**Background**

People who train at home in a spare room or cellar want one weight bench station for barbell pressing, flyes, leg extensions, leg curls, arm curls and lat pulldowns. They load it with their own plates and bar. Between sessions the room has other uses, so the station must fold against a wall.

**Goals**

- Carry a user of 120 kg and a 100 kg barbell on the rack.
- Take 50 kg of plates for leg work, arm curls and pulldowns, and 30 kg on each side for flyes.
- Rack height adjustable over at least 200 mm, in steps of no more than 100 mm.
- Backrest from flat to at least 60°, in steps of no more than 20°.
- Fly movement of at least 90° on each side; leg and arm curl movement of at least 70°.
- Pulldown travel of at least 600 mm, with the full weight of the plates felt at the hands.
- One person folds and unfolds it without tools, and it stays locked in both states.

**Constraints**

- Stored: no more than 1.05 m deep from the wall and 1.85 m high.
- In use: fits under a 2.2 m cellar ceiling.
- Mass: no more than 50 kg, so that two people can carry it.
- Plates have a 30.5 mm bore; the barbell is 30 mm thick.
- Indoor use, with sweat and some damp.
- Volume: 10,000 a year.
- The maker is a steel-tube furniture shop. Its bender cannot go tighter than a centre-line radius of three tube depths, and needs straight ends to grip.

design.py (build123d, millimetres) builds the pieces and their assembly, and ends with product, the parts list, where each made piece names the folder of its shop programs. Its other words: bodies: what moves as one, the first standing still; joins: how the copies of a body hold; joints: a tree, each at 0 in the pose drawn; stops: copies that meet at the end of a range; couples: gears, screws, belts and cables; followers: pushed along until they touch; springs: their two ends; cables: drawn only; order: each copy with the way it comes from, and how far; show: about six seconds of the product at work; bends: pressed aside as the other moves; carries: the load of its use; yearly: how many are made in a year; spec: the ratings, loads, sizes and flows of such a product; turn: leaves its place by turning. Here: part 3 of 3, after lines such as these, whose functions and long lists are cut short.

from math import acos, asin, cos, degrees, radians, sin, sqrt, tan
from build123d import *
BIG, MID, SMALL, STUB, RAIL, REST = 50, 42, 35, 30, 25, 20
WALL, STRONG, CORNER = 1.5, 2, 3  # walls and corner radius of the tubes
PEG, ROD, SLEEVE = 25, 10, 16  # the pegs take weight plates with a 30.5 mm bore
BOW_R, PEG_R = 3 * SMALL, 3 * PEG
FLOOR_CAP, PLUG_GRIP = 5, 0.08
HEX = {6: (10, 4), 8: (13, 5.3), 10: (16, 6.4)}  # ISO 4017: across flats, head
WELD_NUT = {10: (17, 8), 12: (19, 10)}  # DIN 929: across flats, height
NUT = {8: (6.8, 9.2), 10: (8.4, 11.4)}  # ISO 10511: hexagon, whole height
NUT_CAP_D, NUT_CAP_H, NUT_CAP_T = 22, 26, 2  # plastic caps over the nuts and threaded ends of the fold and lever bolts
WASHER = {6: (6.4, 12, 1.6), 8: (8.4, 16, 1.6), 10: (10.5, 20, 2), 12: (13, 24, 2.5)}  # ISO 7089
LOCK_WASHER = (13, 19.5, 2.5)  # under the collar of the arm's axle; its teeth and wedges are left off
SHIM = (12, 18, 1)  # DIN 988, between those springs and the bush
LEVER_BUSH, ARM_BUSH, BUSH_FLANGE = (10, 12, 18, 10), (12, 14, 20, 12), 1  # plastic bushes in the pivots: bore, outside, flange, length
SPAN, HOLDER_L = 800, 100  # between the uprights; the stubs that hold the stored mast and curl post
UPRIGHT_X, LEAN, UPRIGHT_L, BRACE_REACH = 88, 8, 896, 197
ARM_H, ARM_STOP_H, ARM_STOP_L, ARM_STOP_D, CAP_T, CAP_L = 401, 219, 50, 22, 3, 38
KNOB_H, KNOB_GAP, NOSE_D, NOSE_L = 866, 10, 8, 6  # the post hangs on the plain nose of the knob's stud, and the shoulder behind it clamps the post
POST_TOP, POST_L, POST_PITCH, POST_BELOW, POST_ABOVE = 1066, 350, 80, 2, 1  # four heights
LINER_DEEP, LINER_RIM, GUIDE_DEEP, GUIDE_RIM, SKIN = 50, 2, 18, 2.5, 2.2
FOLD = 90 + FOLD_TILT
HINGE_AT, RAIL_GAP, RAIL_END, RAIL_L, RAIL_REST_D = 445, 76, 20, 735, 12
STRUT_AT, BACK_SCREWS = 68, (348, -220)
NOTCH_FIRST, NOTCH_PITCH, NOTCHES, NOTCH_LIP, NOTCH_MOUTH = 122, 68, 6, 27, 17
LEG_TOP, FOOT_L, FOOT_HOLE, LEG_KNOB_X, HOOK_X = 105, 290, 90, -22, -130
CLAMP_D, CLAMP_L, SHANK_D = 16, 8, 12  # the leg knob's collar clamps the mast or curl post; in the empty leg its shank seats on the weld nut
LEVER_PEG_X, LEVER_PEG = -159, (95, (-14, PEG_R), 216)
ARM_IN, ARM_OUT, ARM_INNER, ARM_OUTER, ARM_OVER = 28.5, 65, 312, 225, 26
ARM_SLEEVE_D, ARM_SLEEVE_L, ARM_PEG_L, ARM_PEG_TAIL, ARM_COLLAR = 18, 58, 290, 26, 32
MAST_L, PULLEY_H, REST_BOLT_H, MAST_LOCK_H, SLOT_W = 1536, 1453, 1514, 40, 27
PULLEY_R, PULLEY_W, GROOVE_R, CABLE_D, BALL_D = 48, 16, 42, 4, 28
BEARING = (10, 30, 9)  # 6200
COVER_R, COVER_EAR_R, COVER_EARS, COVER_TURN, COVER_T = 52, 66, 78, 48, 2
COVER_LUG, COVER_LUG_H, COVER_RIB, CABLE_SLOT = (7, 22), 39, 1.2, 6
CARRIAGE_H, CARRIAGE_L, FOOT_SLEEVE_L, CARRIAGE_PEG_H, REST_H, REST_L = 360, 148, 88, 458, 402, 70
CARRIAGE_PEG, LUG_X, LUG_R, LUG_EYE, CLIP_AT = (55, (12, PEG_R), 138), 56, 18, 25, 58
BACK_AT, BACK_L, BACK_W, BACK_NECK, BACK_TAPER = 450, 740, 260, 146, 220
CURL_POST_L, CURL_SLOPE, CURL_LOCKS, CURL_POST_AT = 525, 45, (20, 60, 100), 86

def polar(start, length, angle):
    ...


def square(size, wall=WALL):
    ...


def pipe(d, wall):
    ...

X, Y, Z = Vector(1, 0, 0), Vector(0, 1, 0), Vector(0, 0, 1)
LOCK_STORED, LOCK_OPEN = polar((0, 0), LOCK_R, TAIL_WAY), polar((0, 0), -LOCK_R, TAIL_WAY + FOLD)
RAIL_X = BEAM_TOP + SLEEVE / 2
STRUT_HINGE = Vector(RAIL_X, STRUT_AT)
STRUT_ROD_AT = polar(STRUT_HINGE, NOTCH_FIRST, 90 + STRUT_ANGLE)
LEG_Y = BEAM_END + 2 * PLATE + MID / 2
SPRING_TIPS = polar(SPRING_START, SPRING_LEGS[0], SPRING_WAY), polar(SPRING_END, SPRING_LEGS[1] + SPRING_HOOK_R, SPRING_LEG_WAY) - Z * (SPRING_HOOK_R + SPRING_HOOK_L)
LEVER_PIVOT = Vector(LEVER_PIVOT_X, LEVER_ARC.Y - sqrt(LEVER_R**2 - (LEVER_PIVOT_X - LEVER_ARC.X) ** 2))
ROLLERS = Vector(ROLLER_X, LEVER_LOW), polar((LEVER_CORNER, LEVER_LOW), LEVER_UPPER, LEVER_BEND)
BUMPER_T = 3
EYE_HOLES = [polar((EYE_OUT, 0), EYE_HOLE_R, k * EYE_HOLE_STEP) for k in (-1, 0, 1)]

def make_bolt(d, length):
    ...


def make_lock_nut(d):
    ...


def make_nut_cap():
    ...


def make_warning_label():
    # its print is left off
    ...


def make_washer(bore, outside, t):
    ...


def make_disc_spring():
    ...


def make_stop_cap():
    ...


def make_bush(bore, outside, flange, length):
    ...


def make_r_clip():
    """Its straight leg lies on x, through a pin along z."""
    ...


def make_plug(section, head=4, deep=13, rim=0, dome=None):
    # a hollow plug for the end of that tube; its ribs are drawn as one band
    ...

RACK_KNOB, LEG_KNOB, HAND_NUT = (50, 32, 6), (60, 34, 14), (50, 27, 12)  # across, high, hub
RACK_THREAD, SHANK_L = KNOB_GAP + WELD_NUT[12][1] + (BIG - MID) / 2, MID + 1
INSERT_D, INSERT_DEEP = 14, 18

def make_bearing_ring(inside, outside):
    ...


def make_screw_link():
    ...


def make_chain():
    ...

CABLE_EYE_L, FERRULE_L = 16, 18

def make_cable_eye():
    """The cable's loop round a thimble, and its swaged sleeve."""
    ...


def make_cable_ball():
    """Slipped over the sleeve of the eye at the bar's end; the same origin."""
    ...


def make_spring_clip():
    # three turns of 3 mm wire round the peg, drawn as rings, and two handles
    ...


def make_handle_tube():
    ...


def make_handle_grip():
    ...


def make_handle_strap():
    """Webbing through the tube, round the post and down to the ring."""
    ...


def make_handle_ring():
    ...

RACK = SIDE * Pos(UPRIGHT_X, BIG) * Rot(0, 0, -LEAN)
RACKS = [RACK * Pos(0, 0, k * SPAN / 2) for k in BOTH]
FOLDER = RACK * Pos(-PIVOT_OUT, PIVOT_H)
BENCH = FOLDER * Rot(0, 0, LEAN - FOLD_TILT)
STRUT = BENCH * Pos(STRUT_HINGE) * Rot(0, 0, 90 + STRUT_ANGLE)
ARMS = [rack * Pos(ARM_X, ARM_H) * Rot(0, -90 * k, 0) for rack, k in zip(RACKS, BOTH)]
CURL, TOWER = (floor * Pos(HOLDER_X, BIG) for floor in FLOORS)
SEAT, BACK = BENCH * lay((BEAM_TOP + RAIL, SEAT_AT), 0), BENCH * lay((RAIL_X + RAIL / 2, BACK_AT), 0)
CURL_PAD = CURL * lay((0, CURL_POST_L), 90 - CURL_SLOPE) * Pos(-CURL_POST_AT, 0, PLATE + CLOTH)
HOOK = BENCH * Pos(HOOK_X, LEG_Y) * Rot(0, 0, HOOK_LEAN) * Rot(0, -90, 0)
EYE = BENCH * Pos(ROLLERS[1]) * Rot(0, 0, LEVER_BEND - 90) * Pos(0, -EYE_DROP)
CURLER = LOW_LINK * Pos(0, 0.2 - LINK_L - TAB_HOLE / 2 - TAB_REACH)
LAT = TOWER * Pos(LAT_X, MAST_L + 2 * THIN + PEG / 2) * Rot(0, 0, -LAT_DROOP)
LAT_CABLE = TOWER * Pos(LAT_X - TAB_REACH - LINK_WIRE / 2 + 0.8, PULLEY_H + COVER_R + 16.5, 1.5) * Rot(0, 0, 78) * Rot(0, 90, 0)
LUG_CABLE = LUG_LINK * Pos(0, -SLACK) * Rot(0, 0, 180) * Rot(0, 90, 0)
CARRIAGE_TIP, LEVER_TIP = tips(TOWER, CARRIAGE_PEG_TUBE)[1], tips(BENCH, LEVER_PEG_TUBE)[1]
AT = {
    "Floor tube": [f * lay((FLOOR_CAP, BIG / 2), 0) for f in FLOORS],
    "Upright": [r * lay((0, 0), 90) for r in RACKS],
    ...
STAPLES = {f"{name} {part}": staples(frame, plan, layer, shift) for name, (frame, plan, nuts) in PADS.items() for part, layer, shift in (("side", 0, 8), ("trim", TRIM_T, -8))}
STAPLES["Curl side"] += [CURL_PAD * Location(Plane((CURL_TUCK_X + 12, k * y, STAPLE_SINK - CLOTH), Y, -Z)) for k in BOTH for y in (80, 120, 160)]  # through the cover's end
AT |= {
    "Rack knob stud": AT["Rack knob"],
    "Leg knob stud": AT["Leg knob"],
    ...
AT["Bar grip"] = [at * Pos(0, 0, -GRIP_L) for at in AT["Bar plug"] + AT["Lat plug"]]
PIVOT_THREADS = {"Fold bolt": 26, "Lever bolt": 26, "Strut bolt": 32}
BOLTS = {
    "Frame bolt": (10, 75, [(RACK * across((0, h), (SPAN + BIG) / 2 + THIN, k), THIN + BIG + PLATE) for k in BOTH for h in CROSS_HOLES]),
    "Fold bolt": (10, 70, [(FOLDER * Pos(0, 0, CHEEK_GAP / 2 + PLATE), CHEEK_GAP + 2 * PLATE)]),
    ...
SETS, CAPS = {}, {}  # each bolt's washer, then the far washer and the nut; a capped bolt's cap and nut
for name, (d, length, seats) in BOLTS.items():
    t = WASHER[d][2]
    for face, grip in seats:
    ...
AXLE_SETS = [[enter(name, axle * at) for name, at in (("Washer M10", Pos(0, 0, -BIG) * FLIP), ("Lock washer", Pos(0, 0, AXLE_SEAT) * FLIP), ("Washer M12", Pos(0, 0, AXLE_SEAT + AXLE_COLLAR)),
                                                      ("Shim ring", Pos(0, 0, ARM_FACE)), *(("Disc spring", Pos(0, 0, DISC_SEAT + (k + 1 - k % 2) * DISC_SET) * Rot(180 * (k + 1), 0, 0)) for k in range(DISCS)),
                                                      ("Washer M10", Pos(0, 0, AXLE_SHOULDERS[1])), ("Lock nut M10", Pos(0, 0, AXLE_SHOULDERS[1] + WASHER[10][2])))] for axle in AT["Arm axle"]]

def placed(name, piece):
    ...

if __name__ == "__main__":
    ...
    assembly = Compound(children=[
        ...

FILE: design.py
        *placed("Lever bush", make_bush(*LEVER_BUSH)),  # Lever bush
        *placed("Arm bush", make_bush(*ARM_BUSH)),  # Arm bush
        *placed("Disc spring", make_disc_spring()),  # Disc spring
        *placed("Shim ring", make_washer(*SHIM)),  # Shim ring
        *placed("R-clip", make_r_clip()),  # R-clip
        *placed("Bearing inner ring", make_bearing_ring(BEARING[0], 16.4)),  # Bearing inner ring
        *placed("Bearing outer ring", make_bearing_ring(16.6, BEARING[1])),  # Bearing outer ring

        *placed("Floor plug", make_plug(square(BIG, STRONG), FLOOR_CAP, 17)),  # Floor plug
        *placed("Holder plug", make_plug(square(STUB))),  # Holder plug
        *placed("Foot plug", make_plug(square(MID), 2.5)),  # Foot plug
        *placed("Arm plug", make_plug(square(SMALL, STRONG), 2.5, 8)),  # Arm plug
        *placed("Rail plug", make_plug(square(RAIL))),  # Rail plug
        *placed("Rest plug", make_plug(square(REST), 3, 11)),  # Rest plug
        *placed("Peg plug", make_plug(pipe(PEG, STRONG))),  # Peg plug
        *placed("Roller plug", make_plug(pipe(PEG, STRONG), 3, rim=1)),  # Roller plug
        *placed("Bar plug", make_plug(pipe(PEG, STRONG), 5, rim=2.5)),  # Bar plug
        *placed("Lat plug", make_plug(pipe(PEG, STRONG), 12, rim=2.5, dome=11)),  # Lat plug
        *placed("Stop cap", make_stop_cap()),  # Stop cap
        *placed("Bumper", make_plug(pipe(PEG, STRONG), BUMPER_T)),  # Bumper
        *placed("Screw link", make_screw_link()),  # Screw link
        *placed("Chain", make_chain()),  # Chain
        *placed("Cable eye", make_cable_eye()),  # Cable eye
        *placed("Cable ball", make_cable_ball()),  # Cable ball

        *placed("Spring clip", make_spring_clip()),  # Spring clip
        *placed("Handle tube", make_handle_tube()),  # Handle tube
        *placed("Handle grip", make_handle_grip()),  # Handle grip
        *placed("Handle strap", make_handle_strap()),  # Handle strap
        *placed("Handle ring", make_handle_ring()),  # Handle ring
        *placed("Frame bolt", make_bolt(*BOLTS["Frame bolt"][:2])),  # Frame bolt
        *placed("Fold bolt", make_bolt(*BOLTS["Fold bolt"][:2])),  # Fold bolt
        *placed("Flange bolt", make_bolt(*BOLTS["Flange bolt"][:2])),  # Flange bolt
        *placed("Lever bolt", make_bolt(*BOLTS["Lever bolt"][:2])),  # Lever bolt
        *placed("Strut bolt", make_bolt(*BOLTS["Strut bolt"][:2])),  # Strut bolt
        *placed("Rest bolt", make_bolt(*BOLTS["Rest bolt"][:2])),  # Rest bolt
        *placed("Pulley bolt", make_bolt(*BOLTS["Pulley bolt"][:2])),  # Pulley bolt
        *placed("Stay bolt", make_bolt(*BOLTS["Stay bolt"][:2])),  # Stay bolt
        *placed("Stay screw", make_bolt(*BOLTS["Stay screw"][:2])),  # Stay screw
        *placed("Pad screw", make_bolt(*BOLTS["Pad screw"][:2])),  # Pad screw
        *placed("Curl screw", make_bolt(*BOLTS["Curl screw"][:2])),  # Curl screw
        *placed("Washer M12", make_washer(*WASHER[12])),  # Washer M12
        *placed("Washer M10", make_washer(*WASHER[10])),  # Washer M10
        *placed("Washer M8", make_washer(*WASHER[8])),  # Washer M8
        *placed("Washer M6", make_washer(*WASHER[6])),  # Washer M6
        *placed("Lock washer", make_washer(*LOCK_WASHER)),  # Lock washer
        *placed("Lock nut M10", make_lock_nut(10)),  # Lock nut M10
        *placed("Lock nut M8", make_lock_nut(8)),  # Lock nut M8
        *placed("Nut cap", make_nut_cap()),  # Nut cap
        *placed("Warning label", make_warning_label()),  # Warning label
    ])

# ---------------------------------------------------------------- order of assembly, with the joins as they are made
JOINS = []


def spot(frame, at=(0, 0)):
    return list((frame * Pos(Vector(at))).position)


def way_in(frame, way):
    return list((frame * Pos(Vector(way))).position - frame.position)


def put(copy, way=Z, travel=40, join=None, also=()):
    """One step: the copy comes from this way, in its own axes. join: how it is fixed, and to what."""
    name, number = copy.rsplit("-", 1)
    JOINS.extend([copy, other, join[0]] for other in (join or ())[1:])
    return {"put": [copy, *also], "from": way_in(AT[name][int(number) - 1], way), "travel": travel}


def weld(copy, to, way=Z, travel=40):
    """MIG fillet welds; the weld nuts are projection welded."""
    return put(copy, way, travel, ("weld", to))


def press(copy, to, way=Z, travel=40):
    return put(copy, way, travel, ("press", to))


def snap(copy, to):
    return put(copy, join=("snap", to))


def link(copy, *to, also=()):
    # only the screw links open; the chain and the cable's eyes are hooked into them
    JOINS.extend([copy, other, "linked"] for other in to)
    return {"put": [copy, *also], "in_place": "opened"}


def bolt(copy):
    washer, *far = SETS[copy]
    d, length, seats = BOLTS[copy.rsplit("-", 1)[0]]
    face, grip = seats[0]
    return [put(washer, travel=8), put(copy, travel=length + 2), *(put(c, travel=length - grip) for c in far)]


def unit(name, steps, frame, way, travel):
    """Built aside, then put in from this way of the frame."""
    return [{"group": name, "steps": steps}, {"put": ["@" + name], "from": way_in(frame, way), "travel": travel}]


def copies(steps):
    return [c for step in steps for c in (copies(step["steps"]) if "group" in step else step["put"]) if c[0] != "@"]


def side_frame(n):
    floor, upright = f"Floor tube-{n}", f"Upright-{n}"
    JOINS.append([f"Brace-{n}", upright, "weld"])
    return [put(floor), weld(upright, floor), weld(f"Arm stop-{n}", upright, travel=60), weld(f"Brace-{n}", floor, X, 80), weld(f"Holder-{n}", floor), weld(f"Rack weld nut-{n}", upright),
            *(weld(f"Upright sleeve-{3 * n - k}", upright, travel=60) for k in range(3)),
            *(press(f"Floor plug-{2 * n - k}", floor) for k in (1, 0)), press(f"Stop cap-{n}", f"Arm stop-{n}"), press(f"Holder plug-{n}", f"Holder-{n}"),
            put(f"Warning label-{n}", join=("glue", f"Upright-{n}"))]


def rack_post(n):
    post = f"Rack post-{n}"
    JOINS.append([f"Post liner-{n}", f"Upright-{n}", "snap"])
    return [put(post), weld(f"Cradle-{n}", post, Y), put(f"Post liner-{n}", -Z, POST_L), snap(f"Post guide-{n}", post)]


def fly_arm(n):
    arm, sleeve, peg, tube = (f"{name}-{n}" for name in ("Fly arm", "Arm sleeve", "Arm peg", "Arm roller tube"))
    return [put(arm), weld(sleeve, arm, travel=70), weld(peg, arm, travel=70), weld(f"Peg collar-{n + 1}", peg, travel=ARM_PEG_L), weld(tube, arm, travel=70),
            put(f"Spring clip-{n + 2}", travel=200, join=("clamp", peg)),
            *(press(f"{name}-{first + 2 * n + k}", to) for name, first, to in (("Arm bush", -1, sleeve), ("Arm plug", 2, arm), ("Peg plug", 1, peg)) for k in (0, 1)),
            press(f"Foam roller-{n + 4}", tube, travel=170), press(f"Roller plug-{n + 4}", tube), press(f"Peg plug-{n + 6}", tube)]


def hang_arm(n):
    behind, seat, inner, shim, *discs, washer, nut = AXLE_SETS[n - 1]
    steps = [*arms[n - 1], put(inner, -Z), put(f"Arm axle-{n}", -Z, 100), put(shim), *(put(disc, -Z * (-1) ** k) for k, disc in enumerate(discs)), put(washer), put(nut), put(seat, travel=80)]
    return [*unit(f"arm {n}", steps, RACK, -X, 110), put(behind), put(f"Hand nut-{n}", also=[f"Hand nut insert-{n}"])]


def pad(name, first_nut):
    ply, foam, face, side, trim = (f"{name} {layer}-1" for layer in ("board", "foam", "face", "side", "trim"))
    rows = [[put(f"Staple-{AT['Staple'].index(at) + 1}", travel=15) for at in STAPLES[f"{name} {part}"]] for part in ("side", "trim")]
    return [put(ply), *(press(f"Tee nut-{first_nut + k}", ply) for k in range(4)), put(foam, -X if name == "Curl" else Z, 260, ("glue", ply)),
            put(face, *((Y, 400) if name == "Curl" else (Z, 60))), put(side, -Z, 90, ("sew", face)), *rows[0], put(trim, -Z), *rows[1]]


def slider(tube, n):
    return [weld(f"Plate rest-{n}", tube), press(f"Rest plug-{n}", f"Plate rest-{n}"), *(snap(f"Slide bush-{2 * n + k}", tube) for k in (0, 1))]


def bar(name, n, plug):
    return [put(name), weld(f"Bar eye-{n}", name, X), *(step for k in (1, 2) for step in (press(f"Bar grip-{2 * n - 2 + k}", name, travel=140), press(f"{plug}-{k}", name)))]


def bolts(name, numbers=(1,)):
    return [step for n in numbers for step in bolt(f"{name}-{n}")]


cross = [put("Crossmember-1"), *(weld(f"Cross flange-{n}", "Crossmember-1") for n in (1, 2)), *(weld(f"Fold cheek-{n}", "Crossmember-1", (1, 1, 0), 60) for n in (1, 2))]
posts = [rack_post(n) for n in (1, 2)]
beam = [put("Beam-1"), weld("End flange-1", "Beam-1"), *(weld(c, "Beam-1", X) for c in ("Seat bearer-1", "Seat bearer-2", "Hinge sleeve-1", "Rail rest-1")),
        weld("Hinge rod-1", "Hinge sleeve-1", travel=140), weld("Strut rod-1", "Beam-1", travel=70), press("Arm plug-1", "Beam-1")]
leg = [put("Front leg-1"), weld("Foot-1", "Front leg-1", -X), weld("End flange-2", "Front leg-1", -Z), weld("Lever cheek-1", "Front leg-1"), weld("Lever cheek-2", "Front leg-1", -Z),
       weld("Weld nut-1", "Front leg-1"), put("Rivet nut-1", join=("crimp", "Front leg-1")), press("Foot plug-1", "Foot-1"), press("Foot plug-2", "Foot-1"), snap("Slide bush-1", "Front leg-1")]
bench = [*unit("beam", beam, BENCH, X, 200), *unit("leg", leg, BENCH, Y, 80), *bolts("Flange bolt", (1, 2)), put("Leg knob-1", travel=60, also=["Leg knob stud-1"]),
         put("Stay spacer-1", -Z), put("Stay-1", (-1, -1, 0)), *bolts("Stay bolt"), *bolts("Stay screw")]
strut = [put("Strut tie-1"), *(step for n, way in ((1, Z), (2, -Z)) for step in (weld(f"Strut plate-{n}", "Strut tie-1", way), weld(f"Strut sleeve-{n}", f"Strut plate-{n}")))]
rails = [step for n, way in ((1, -Y), (2, Y)) for step in unit(f"rail {n}", [put(f"Back rail-{n}"), *(press(f"Rail plug-{3 + 2 * n + k}", f"Back rail-{n}") for k in (0, 1))], AT["Back rail"][0], way, 60)]
backrest = [*rails, *bolts("Strut bolt"), *(put(f"Pad spacer-{n}", -Z) for n in range(5, 9)), *unit("back pad", pad("Back", 5), BACK, Z, 100), *bolts("Pad screw", range(5, 9))]
seat = [*(press(f"Rail plug-{n}", f"Seat bearer-{(n + 1) // 2}") for n in range(1, 5)), *(put(f"Pad spacer-{n}", -Z) for n in range(1, 5)),
        *unit("seat", pad("Seat", 1), SEAT, Z, 100), *bolts("Pad screw", range(1, 5))]
rollers = [[put(f"Roller tube-{n}", travel=200), *(press(f"{name}-{2 * n - k}", f"Roller tube-{n}", travel=160) for name in ("Foam roller", "Roller plug") for k in (1, 0))] for n in (1, 2)]
lever = [put("Lever-1"), weld("Lever sleeve-1", "Lever-1", travel=50), weld("Lever peg-1", "Lever-1", Y, 90), weld("Peg collar-1", "Lever peg-1", travel=230), weld("Eye plate-1", "Lever-1", X),
         put("Spring clip-2", travel=180, join=("clamp", "Lever peg-1")),
         *(press(c, to) for c, to in (("Lever bush-1", "Lever sleeve-1"), ("Lever bush-2", "Lever sleeve-1"), ("Arm plug-2", "Lever-1"), ("Arm plug-3", "Lever-1"), ("Peg plug-1", "Lever peg-1"), ("Bumper-1", "Lever peg-1")))]
curl_bar = [*unit("curl bar", bar("Curl bar-1", 1, "Bar plug"), CURLER, X, 60), link("Screw link-2", "Bar eye-1"), link("Chain-1", "Screw link-2"), link("Screw link-1", "Chain-1")]
arms = [fly_arm(n) for n in (1, 2)]
carriage = [put("Carriage tube-1"), *unit("carriage peg", [put("Carriage peg-1"), weld("Cable lug-1", "Carriage peg-1", travel=50), weld("Peg collar-4", "Carriage peg-1", travel=150)], TOWER, X, 40),
            *slider("Carriage tube-1", 1), put("Spring clip-1", travel=100, join=("clamp", "Carriage peg-1")), press("Peg plug-2", "Carriage peg-1")]
foot_sleeve = [put("Foot sleeve-1"), *slider("Foot sleeve-1", 2)]
guards = [unit(f"guard {n}", [put(f"Pulley spacer-{n}"), weld(f"Ball stop-{n}", f"Pulley spacer-{n}"), put(f"Pulley cover-{n}")], AT["Pulley cover"][n - 1], Z, 40) for n in (1, 2)]
pulley = [put("Bearing outer ring-1", also=["Bearing inner ring-1"]), put("Pulley-1", join=("overmould", "Bearing outer ring-1")), *guards[0], *guards[1]]
tower = [put("Mast-1"), weld("Mast collar-1", "Mast-1", -Z, CARRIAGE_H), press("Buffer-1", "Mast-1", travel=MAST_L - CARRIAGE_H + 20), *unit("carriage", carriage, TOWER, Y, MAST_L - CARRIAGE_H + 20),
         *unit("foot sleeve", foot_sleeve, TOWER, -Y, 120), *unit("pulley", pulley, TOWER, Y, 160), *bolts("Pulley bolt"), put("Mast spacer-1", Y), put("Bar rest-1", travel=60), *bolts("Rest bolt")]
lat_bar = [*unit("lat bar", bar("Lat bar-1", 2, "Lat plug"), LAT, Y, 60), link("Screw link-3", "Bar eye-2"), link("Cable eye-1", "Screw link-3", also=["Cable ball-1"])]
lug = [link("Screw link-4", "Cable lug-1"), link("Cable eye-2", "Screw link-4")]
cushion = [*pad("Curl", 9), put("Curl welt-1", Z, 90, ("sew", "Curl side-1")), *(put(f"{name}-{n}", travel=20) for name in ("Trim tip", "Tip screw") for n in (1, 2))]
curl_pad = [put("Curl post-1"), weld("Curl plate-1", "Curl post-1"), *unit("curl cushion", cushion, CURL_PAD, Z, 80), *bolts("Curl screw", range(1, 5))]
handle = [f"Handle {part}-1" for part in ("grip", "tube", "strap", "ring")]
JOINS += [["Carriage peg-1", "Carriage tube-1", "weld"], ["Handle grip-1", "Cradle-1", "rests"], ["Slide bush-4", "Floor tube-2", "rests"]]
HOOK_SWING = 24

ORDER = [
    *unit("near frame", side_frame(1), RACK, Y, 50), *unit("crossmember", cross, RACK, -Z, 50), *unit("far frame", side_frame(2), RACK, -Z, 50),
    put("Backing plate-1"), put("Backing plate-2"), *bolts("Frame bolt", range(1, 5)),
    *(step for n in (1, 2) for step in (*unit(f"post {n}", posts[n - 1], RACK, Y, 260), put(f"Rack knob-{n}", travel=70, also=[f"Rack knob stud-{n}"]))),
    *bench, *bolts("Fold bolt"), press(*CAPS["Fold bolt"]), put("Fold pin-1", X, 80), put("R-clip-1", -X),
    {"group": "strut", "steps": strut}, {"put": ["@strut"], "path": [way_in(STRUT, -Y * 20), way_in(STRUT, X * 250)]},
    {"put": ["Strut spring-1"], "turn": {"at": spot(STRUT, SPRING_TIPS[1]), "axis": way_in(STRUT, Z), "angle": 45}, "path": [way_in(STRUT, Z * 10), way_in(STRUT, -Y * 60)]}, *backrest, *seat,
    *unit("lever", [*lever, *rollers[0], *rollers[1]], BENCH, Y, 120), *bolts("Lever bolt"), press(*CAPS["Lever bolt"]),
    {"put": ["Lock hook-1"], "turn": {"at": spot(HOOK), "axis": [0, 1, 0], "angle": HOOK_SWING}, "from": [0, 1, 0], "travel": 70}, *curl_bar,
    *hang_arm(1), *hang_arm(2), *unit("tower", tower, TOWER, Y, 120), *lug, *lat_bar, *unit("curl pad", curl_pad, CURL, Y, 120),
    {"put": handle, "path": [way_in(RACK, Y * 55), way_in(RACK, -X * 120)]},
]


def made(material, finish, *names):
    return {name: {"folder": name.lower().replace(" ", "_"), "material": material, "finish": finish} for name in names}


def bought(what, material, finish, *names, **more):
    return {name: {"bought": what, "material": material, "finish": finish, **more} for name in names}


def thread(male, d, start, end):
    return [{"male": male, "d": d, "pitch": {6: 1, 8: 1.25, 10: 1.5, 12: 1.75}[d], "from": [0, 0, start], "to": [0, 0, end]}]


def knob(name, insert, sizes, core, threads):
    what = f"hand knob {sizes[0]} x {sizes[1]} high, {core}"
    return bought(what, "PA6-GF30", "black plastic", name) | bought(what, "zinc steel", "zinc steel", insert, threads=threads)


def hex_bolt(name, d, length):
    if name not in PIVOT_THREADS:
        return {name: {"bought": f"ISO4017 M{d}x{length}"}}
    return bought(f"hexagon bolt with plain shank DIN 931 M{d}x{length}, class 8.8", "zinc steel", "zinc steel", name, threads=thread(True, d, PIVOT_THREADS[name] - length, -length))


def joint(name, kind, on, frame, at, axis, span=None, **more):
    return {"name": name, "type": kind, "on": on, "moves": name, "at": spot(frame, at), "axis": way_in(frame, axis), **({"range": span} if span else {}), **more}


def but(names, *others):
    return [c for c in names if not any(c in other for other in others)]


STEEL, BLACK, PLASTIC = "structural steel S355", "#202124 paint", "black plastic"
ARM_SWING = ARM_OUT + degrees(acos((BOW_R * (1 - cos(radians(ARM_OUT))) + (SMALL + ARM_STOP_D) / 2 + CAP_T) / (ARM_H - ARM_STOP_H)))
ARM_FALL, BACK_RISE, LEVER_SWING, PIN_OUT, CLIP_OUT, STROKE = 32.7, 90, 97, 62, 45, 840
STRUT_LIFT = -9  # the hand lifts the strut's latch off its rod
LAT_OFF, LAT_DOWN, LAT_PULL = 80, 65, 560  # the lat bar is lifted off its rest, brought round the pulley and pulled down
KNOB_FREE, KNOB_OUT = 4 * 360, 12 * 360  # a rack knob lets its post go, and comes off
POST_DOWN, POST_UP = POST_TOP - UPRIGHT_L - LINER_RIM, UPRIGHT_L - LINER_DEEP - POST_TOP + POST_L
UNFOLDED = {"clip": CLIP_OUT, "fold pin.slide": PIN_OUT, "near arm": -ARM_SWING, "far arm": -ARM_SWING}
OPEN = UNFOLDED | {"bench": FOLD, "fold pin.turn": 180 + FOLD, "fold pin.slide": 0, "clip": 0}
WHEEL = ["Pulley-1", "Bearing outer ring-1"]
CABLE_R = GROOVE_R + CABLE_D / 2


def incline(notch, beyond=0):
    """The backrest's angle when the rod lies in this notch, or so far beyond its end."""
    arm, to_rod = HINGE_AT - STRUT_AT, (STRUT_ROD_AT - Vector(RAIL_X, HINGE_AT)).length
    flat, raised = (degrees(acos((arm**2 + to_rod**2 - reach**2) / (2 * arm * to_rod))) for reach in (NOTCH_FIRST, NOTCH_FIRST + notch * NOTCH_PITCH + beyond))
    return raised - flat


def pull(travel):
    return {"lat bar": travel, "pulley": degrees(travel / CABLE_R)}


product = {
    "name": "Folding weight bench with lat tower",
    "yearly": 10000,
    "pieces": {
        **made(STEEL, BLACK, "Floor tube", "Upright", "Upright sleeve", "Brace", "Holder", "Arm stop", "Crossmember", "Cross flange", "Backing plate", "Fold cheek", "Beam", "End flange", "Seat bearer",
               "Hinge sleeve", "Hinge rod", "Strut rod", "Rail rest", "Back rail", "Strut plate", "Strut tie", "Strut sleeve", "Front leg", "Foot", "Lever cheek", "Stay", "Lever", "Lever sleeve", "Lever peg", "Peg collar",
               "Eye plate", "Roller tube", "Bar eye", "Fly arm", "Arm sleeve", "Arm peg", "Arm roller tube", "Mast", "Mast collar", "Bar rest", "Carriage tube", "Foot sleeve", "Plate rest",
               "Carriage peg", "Cable lug", "Curl post", "Curl plate", "Curl bar", "Lat bar"),
        **made(STEEL, "chrome", "Rack post", "Cradle", "Lock hook", "Fold pin"),
        **made(STEEL, "zinc steel", "Mast spacer", "Stay spacer", "Pad spacer"),
        **made(STEEL, "blackened steel", "Pulley spacer", "Ball stop"),  # black zinc
        **made("bolt steel 23MnB4", "zinc steel", "Arm axle"),
        **made("spring steel", "blackened steel", "Strut spring"),
        **made("rubber", "black rubber", "Buffer"),
        **made("PP", PLASTIC, "Post liner", "Post guide", "Slide bush", "Pulley cover"),
        **made("PA6", PLASTIC, "Pulley"),
        **made("foam", "#1c1c1c foam", "Foam roller", "Bar grip"),
        **made("plywood", "black paint", "Seat board", "Back board", "Curl board"),
        **made("foam", "grey foam", "Seat foam", "Back foam", "Curl foam"),
        **made("fabric", "#1e1e20 plastic", "Seat face", "Back face", "Curl face"),  # polyurethane-coated cloth
        **made("fabric", "#b8232a plastic", "Seat side", "Back side", "Curl side"),
        **bought("ribbed upholstery edge trim 12 mm, cut to length", "rubber", PLASTIC, "Seat trim", "Back trim", "Curl trim"),
        **bought("upholstery welt cord 3 mm, cut to length", "rubber", PLASTIC, "Curl welt"),
        **bought("end tip for upholstery trim", "zinc steel", "chrome", "Trim tip"),
        **bought("wood screw 3 x 16, pan head, cross recess", "zinc steel", "zinc steel", "Tip screw", threads=[{"male": True, "d": 3, "pitch": -1.35, "from": [0, 0, 0], "to": [0, 0, -16]}]),
        **bought("tee nut M6 x 9, four prongs, steel", "mild steel", "zinc steel", "Tee nut", threads=thread(False, 6, -7.7, 1.3)),
        **bought("staple 80/10, crown 12.8 x leg 10, upholstery", "zinc steel", "blackened steel", "Staple"),
        **bought("hexagon weld nut DIN 929 M10", "mild steel", BLACK, "Weld nut", threads=thread(False, 10, 0, WELD_NUT[10][1])),
        **bought("hexagon weld nut DIN 929 M12", "mild steel", BLACK, "Rack weld nut", threads=thread(False, 12, 0, WELD_NUT[12][1])),
        **bought("blind rivet nut M8, flat head, sheet 0.5-3, steel", "zinc steel", "zinc steel", "Rivet nut", threads=thread(False, 8, -8.5, -16.5)),
        **knob("Rack knob", "Rack knob stud", RACK_KNOB, f"stud M12x{RACK_THREAD:g} with a dog point {NOSE_D} x {NOSE_L}", thread(True, 12, 0, -RACK_THREAD)),
        **knob("Leg knob", "Leg knob stud", LEG_KNOB, f"stud M10x{ROD} on a shank {SHANK_D} x {SHANK_L} with a collar {CLAMP_D} x {CLAMP_L}", thread(True, 10, -SHANK_L, -SHANK_L - ROD)),
        **knob("Hand nut", "Hand nut insert", HAND_NUT, "M10 bush with a nylon locking patch", thread(False, 10, 0, INSERT_DEEP - 2)),
        **bought("conical spring washer 25 x 12.2 x 0.9 (DIN 2093 B), 1.6 high when free, drawn as pressed", "spring steel 51CrV4", "phosphated, dark grey", "Disc spring"),
        **bought("shim ring DIN 988, 12 x 18 x 1, hardened", "spring steel", "blackened steel", "Shim ring"),
        **bought("flanged plain bush 10 x 12 x 10, flange 18, plastic", "PA6", PLASTIC, "Lever bush"),
        **bought("flanged plain bush 12 x 14 x 12, flange 20, plastic", "PA6", PLASTIC, "Arm bush"),
        **bought("wedge-lock washer pair DIN 25201, 13 x 19.5 x 2.5", "zinc steel", "zinc steel", "Lock washer"),
        **bought("R-clip 2 mm, for 8 to 10 mm pin, DIN11024, zinc-plated", "spring steel", "zinc steel", "R-clip", flexible=True),
        **{f"Bearing {ring} ring": {"bought": "BEARING 6200"} for ring in ("inner", "outer")},
        **{name: {"bought": f"tube end plug or cap, plug for tube {size}", "material": "polyethylene", "finish": PLASTIC}
           for name, size in (("Floor plug", "50 x 50 x 1-2.5"), ("Foot plug", "42 x 42"), ("Arm plug", "35 x 35, short, 8 deep"), ("Holder plug", "30 x 30 x 1-2.5"), ("Rail plug", "25 x 25 x 1-2.5"),
                              ("Rest plug", "20 x 20 x 1-2"), ("Peg plug", "dia. 25 x 1-2.5"), ("Roller plug", "dia. 25, head 27"), ("Bar plug", "dia. 25, head 30"), ("Lat plug", "dia. 25, domed head 30"))},
        **bought(f"push-on cap for hexagon nut M10, {HEX[10][0]} across flats, {NUT_CAP_H} high", "polyethylene", PLASTIC, "Nut cap"),
        **bought("rubber end cap for tube dia. 22", "rubber", "black rubber", "Stop cap"),
        **bought("self-adhesive warning label 80 x 40, printed: load and unload both ends of the bar in turn, or it tips off", "PVC", "#f2c200 plastic", "Warning label"),
        **bought("rubber buffer plug for tube dia. 25", "rubber", "black rubber", "Bumper"),
        **bought("screw link 5 mm, 280 kg", "zinc steel", "zinc steel", "Screw link"),
        **bought("link chain 4 x 26, 8 links, 100 kg, zinc-plated", "mild steel", "zinc steel", "Chain"),
        **bought("coated wire rope 4 mm with swaged eyes and stop ball", "zinc steel", "zinc steel", "Cable eye"),
        **bought("coated wire rope 4 mm with swaged eyes and stop ball", "PA6", PLASTIC, "Cable ball"),
        **bought("spring clip collar for a 25 mm bar", "spring steel", "chrome", "Spring clip", flexible=True),
        **{f"Handle {part}": {"bought": "strap handle for cable machines", "material": material, "finish": finish}
           for part, material, finish in (("tube", "PVC", PLASTIC), ("grip", "foam", "#1c1c1c foam"), ("strap", "fabric", "black fabric"), ("ring", "zinc steel", "chrome"))},
        **{name: entry for kind, (d, length, seats) in BOLTS.items() for name, entry in hex_bolt(kind, d, length).items()},
        **{f"Washer M{d}": {"bought": f"ISO7089 M{d}"} for d in WASHER},

        **{f"Lock nut M{d}": {"bought": f"ISO10511 M{d}"} for d in NUT},
    },

    "bodies": {
        "rack": ["Floor tube-1"],
        **{f"{side} post": but(copies(posts[k]), [f"Post liner-{k + 1}"]) + ([] if k else handle) for k, side in enumerate(("near", "far"))},
        **{f"{side} knob": [f"Rack knob-{k + 1}", f"Rack knob stud-{k + 1}"] for k, side in enumerate(("near", "far"))},
        **{f"{side} arm": copies(arms[k]) for k, side in enumerate(("near", "far"))},
        "fold pin": ["Fold pin-1"], "clip": ["R-clip-1"], "bench": [*copies(bench + seat), "Lever bolt-1", *SETS["Lever bolt-1"], CAPS["Lever bolt"][0]], "backrest": copies(backrest), "strut": [*copies(strut), "Strut spring-1"],
        "lever": copies(lever), "ankle roller": copies(rollers[0]), "heel roller": copies(rollers[1]), "hook": ["Lock hook-1"], "curl bar": copies(curl_bar), "curl pad": copies(curl_pad),
        "tower": but(copies(tower), copies(carriage + foot_sleeve), WHEEL), "pulley": WHEEL, "carriage": copies(carriage + lug), "cable ball": ["Cable ball-1"], "lat bar": but(copies(lat_bar), ["Cable ball-1"]),
    },
    "joins": JOINS,
    "joints": [
        *(j for k, side in enumerate(("near", "far")) for j in (
            joint(f"{side} knob", "screw", "rack", RACKS[k], (0, KNOB_H), X, [0, KNOB_OUT], pitch=1.75, comes_out=True),
            # the post is set only at its four holes, and held in the hand between them; the range runs on to its two stops
            joint(f"{side} post", "slide", "rack", RACKS[k], (0, UPRIGHT_L), Y, [-POST_DOWN, POST_UP], after={f"{side} knob": KNOB_FREE}, holds_by=[f"Rack post-{k + 1}", f"Rack knob stud-{k + 1}"]),
            joint(f"{side} arm", "hinge", "rack", ARMS[k], (0, 0), Z, [-ARM_SWING, ARM_FALL], holds_by=[AXLE_SETS[k][3], f"Arm bush-{2 + k}"]))),
        joint("fold pin", "turn-slide", "rack", FOLDER, (0, 0), Z, {"slide": [0, PIN_OUT], "turn": [0, 180 + FOLD]}, after={"clip": CLIP_OUT, "fold pin.slide": PIN_OUT}, comes_out=True, holds_by="hand"),
        joint("clip", "slide", "fold pin", FOLDER, LOCK_STORED, -X, [0, CLIP_OUT], loose=True),
        joint("bench", "hinge", "rack", BENCH, (0, 0), Z, [0, FOLD], after=UNFOLDED, holds_by=["Fold pin-1", "Beam-1"]),
        # flat, the strut latches the backrest, and the hand lifts it off the rod first; over the range the strut only follows its rod
        joint("backrest", "hinge", "bench", BENCH, (RAIL_X, HINGE_AT), Z, [0, BACK_RISE], after=OPEN, holds_by=["Strut plate-1", "Strut rod-1"]),
        joint("strut", "hinge", "backrest", BENCH, STRUT_HINGE, Z, [-20, 22]),
        joint("hook", "turn-slide", "bench", BENCH, (HOOK_X, LEG_Y), -Z, {"slide": [0, 70], "turn": [0, HOOK_SWING]}, after={"hook.turn": HOOK_SWING}, comes_out=True, holds_by="hand"),
        # stored, the hook locks the lever; in use the legs lift it and its weight brings it back
        joint("lever", "hinge", "bench", BENCH, LEVER_PIVOT, -Z, [0, LEVER_SWING], after=OPEN | {"hook.turn": HOOK_SWING, "hook.slide": 70, "curl bar": 90}, holds_by="hand"),
        *(joint(f"{name} roller", "hinge", "lever", BENCH, at, Z) for name, at in zip(("ankle", "heel"), ROLLERS)),
        joint("curl bar", "hinge", "lever", EYE, EYE_HOLES[1], Z, [0, 150], slack=True),
        joint("curl pad", "slide", "rack", CURL, (0, 0), Y, [0, HOLDER_L + 20], comes_out=True),
        joint("tower", "slide", "rack", TOWER, (0, 0), Y, [0, HOLDER_L + 20], comes_out=True),
        joint("pulley", "hinge", "tower", TOWER, (0, PULLEY_H), Z),
        joint("carriage", "slide", "tower", TOWER, (0, CARRIAGE_H), Y, [0, STROKE]),
        joint("cable ball", "hinge", "tower", TOWER, (0, PULLEY_H), Z, [0, LAT_DOWN], after=OPEN | {"lat bar": LAT_OFF}, slack=True),
        joint("lat bar", "slide", "cable ball", LAT_CABLE, (0, 0), Y, [0, STROKE], after=OPEN, loose=True),
    ],
    "stops": [
        *({"joint": f"{side} arm", "at": -ARM_SWING, "between": [f"Fly arm-{n}", f"Stop cap-{n}"]} for n, side in ((1, "near"), (2, "far"))),
        {"joint": "bench", "at": 0, "between": ["Beam-1", "Crossmember-1"]},
        {"joint": "backrest", "at": 0, "between": ["Back rail-1", "Rail rest-1"]},
        {"joint": "lever", "at": 0, "between": ["Bumper-1", "Front leg-1"]},
        {"joint": "carriage", "at": 0, "between": ["Slide bush-2", "Buffer-1"]},
    ],
    "springs": [{"copy": "Strut spring-1", "from": ["backrest", spot(STRUT, SPRING_TIPS[0])], "to": ["strut", spot(STRUT, SPRING_TIPS[1])]}],
    "bends": [["R-clip-1", "Fold pin-1"]],
    "couples": [{"follows": "carriage", "drive": "lat bar", "ratio": 1, "cable": True}],
    "followers": [{"joint": "strut", "between": ["Strut plate-1", "Strut rod-1"], "toward": 1}],
    "cables": [{"d": CABLE_D, "finish": "black plastic", "through": [
        ["lat bar", spot(LAT_CABLE, (0, -CABLE_EYE_L - FERRULE_L)), way_in(LAT_CABLE, -Y)],
        *([on, spot(TOWER, polar((0, PULLEY_H), CABLE_R, a)), way_in(TOWER, polar((0, 0), 1, a - 90))] for on, a in (("cable ball", 80), ("tower", 60), ("tower", 0))),
        ["carriage", spot(LUG_CABLE, (0, -CABLE_EYE_L - FERRULE_L)), way_in(LUG_CABLE, Y)]]}],
    "order": ORDER,
    "show": [{"move": UNFOLDED, "seconds": 0.8}, {"move": {"bench": FOLD, "fold pin.turn": 180 + FOLD, "curl bar": 40}, "seconds": 1.4}, {"move": {"strut": STRUT_LIFT}, "seconds": 0.3},
             {"move": {"fold pin.slide": 0, "backrest": incline(2, NOTCH_LIP + NOTCH_MOUTH / 2), "hook.turn": HOOK_SWING, **pull(LAT_OFF)}, "seconds": 0.7},
             {"move": {"clip": 0, "backrest": incline(2), "hook.slide": 70, "cable ball": LAT_DOWN}, "seconds": 0.7},
             *({"move": {"lever": 75 * up, "curl bar": 40 + 80 * up, "near arm": 70 * up - ARM_SWING, "far arm": 70 * up - ARM_SWING, **pull(LAT_PULL if up else LAT_OFF)}, "seconds": 0.9} for up in (1, 0, 1, 0))],
    "carries": [{"on": ["Cradle-1", "Cradle-2"], "newtons": 1000}],
    "spec": {
        "size": [None, None, 1670], "grams": 37000,
        "loads": [{"on": "Carriage peg-1", "newtons": 500, "way": [0, 0, -1], "at": spot(CARRIAGE_TIP * Pos(0, 0, 25 - CARRIAGE_PEG[2]))},
                  {"on": "Ball stop-1", "newtons": 185, "way": way_in(AT["Ball stop"][0], X), "at": spot(AT["Ball stop"][0], (-COVER_R, 0, CABLE_SLOT / 2))},  # its half of the ball's push, with 50 kg on the carriage
                  {"on": "Seat board-1", "newtons": 1200, "way": way_in(SEAT, -Z), "at": spot(SEAT)},
                  {"on": "Lever peg-1", "newtons": 500, "way": way_in(BENCH, -X), "at": spot(LEVER_TIP * Pos(0, 0, 60 - LEVER_PEG[2]))},
                  {"on": "Arm peg-1", "newtons": 300, "way": [0, 0, -1], "at": spot(AT["Arm peg"][0] * Pos(0, 0, ARM_PEG_TAIL + ARM_COLLAR + 50))},
                  {"on": "Curl board-1", "newtons": 500, "way": way_in(CURL_PAD, -Z), "at": spot(CURL_PAD, (CURL_POST_AT, 0))},
                  {"on": "Back board-1", "newtons": 1700, "way": way_in(BACK, -Z), "at": spot(BACK, (BACK_L / 2, 0))}],
        "work": [{"drive": "lat bar", "by": "arm", "out": "carriage", "travel": STROKE, "newtons": 500}],  # both arms pull, with the body's weight
    },
}
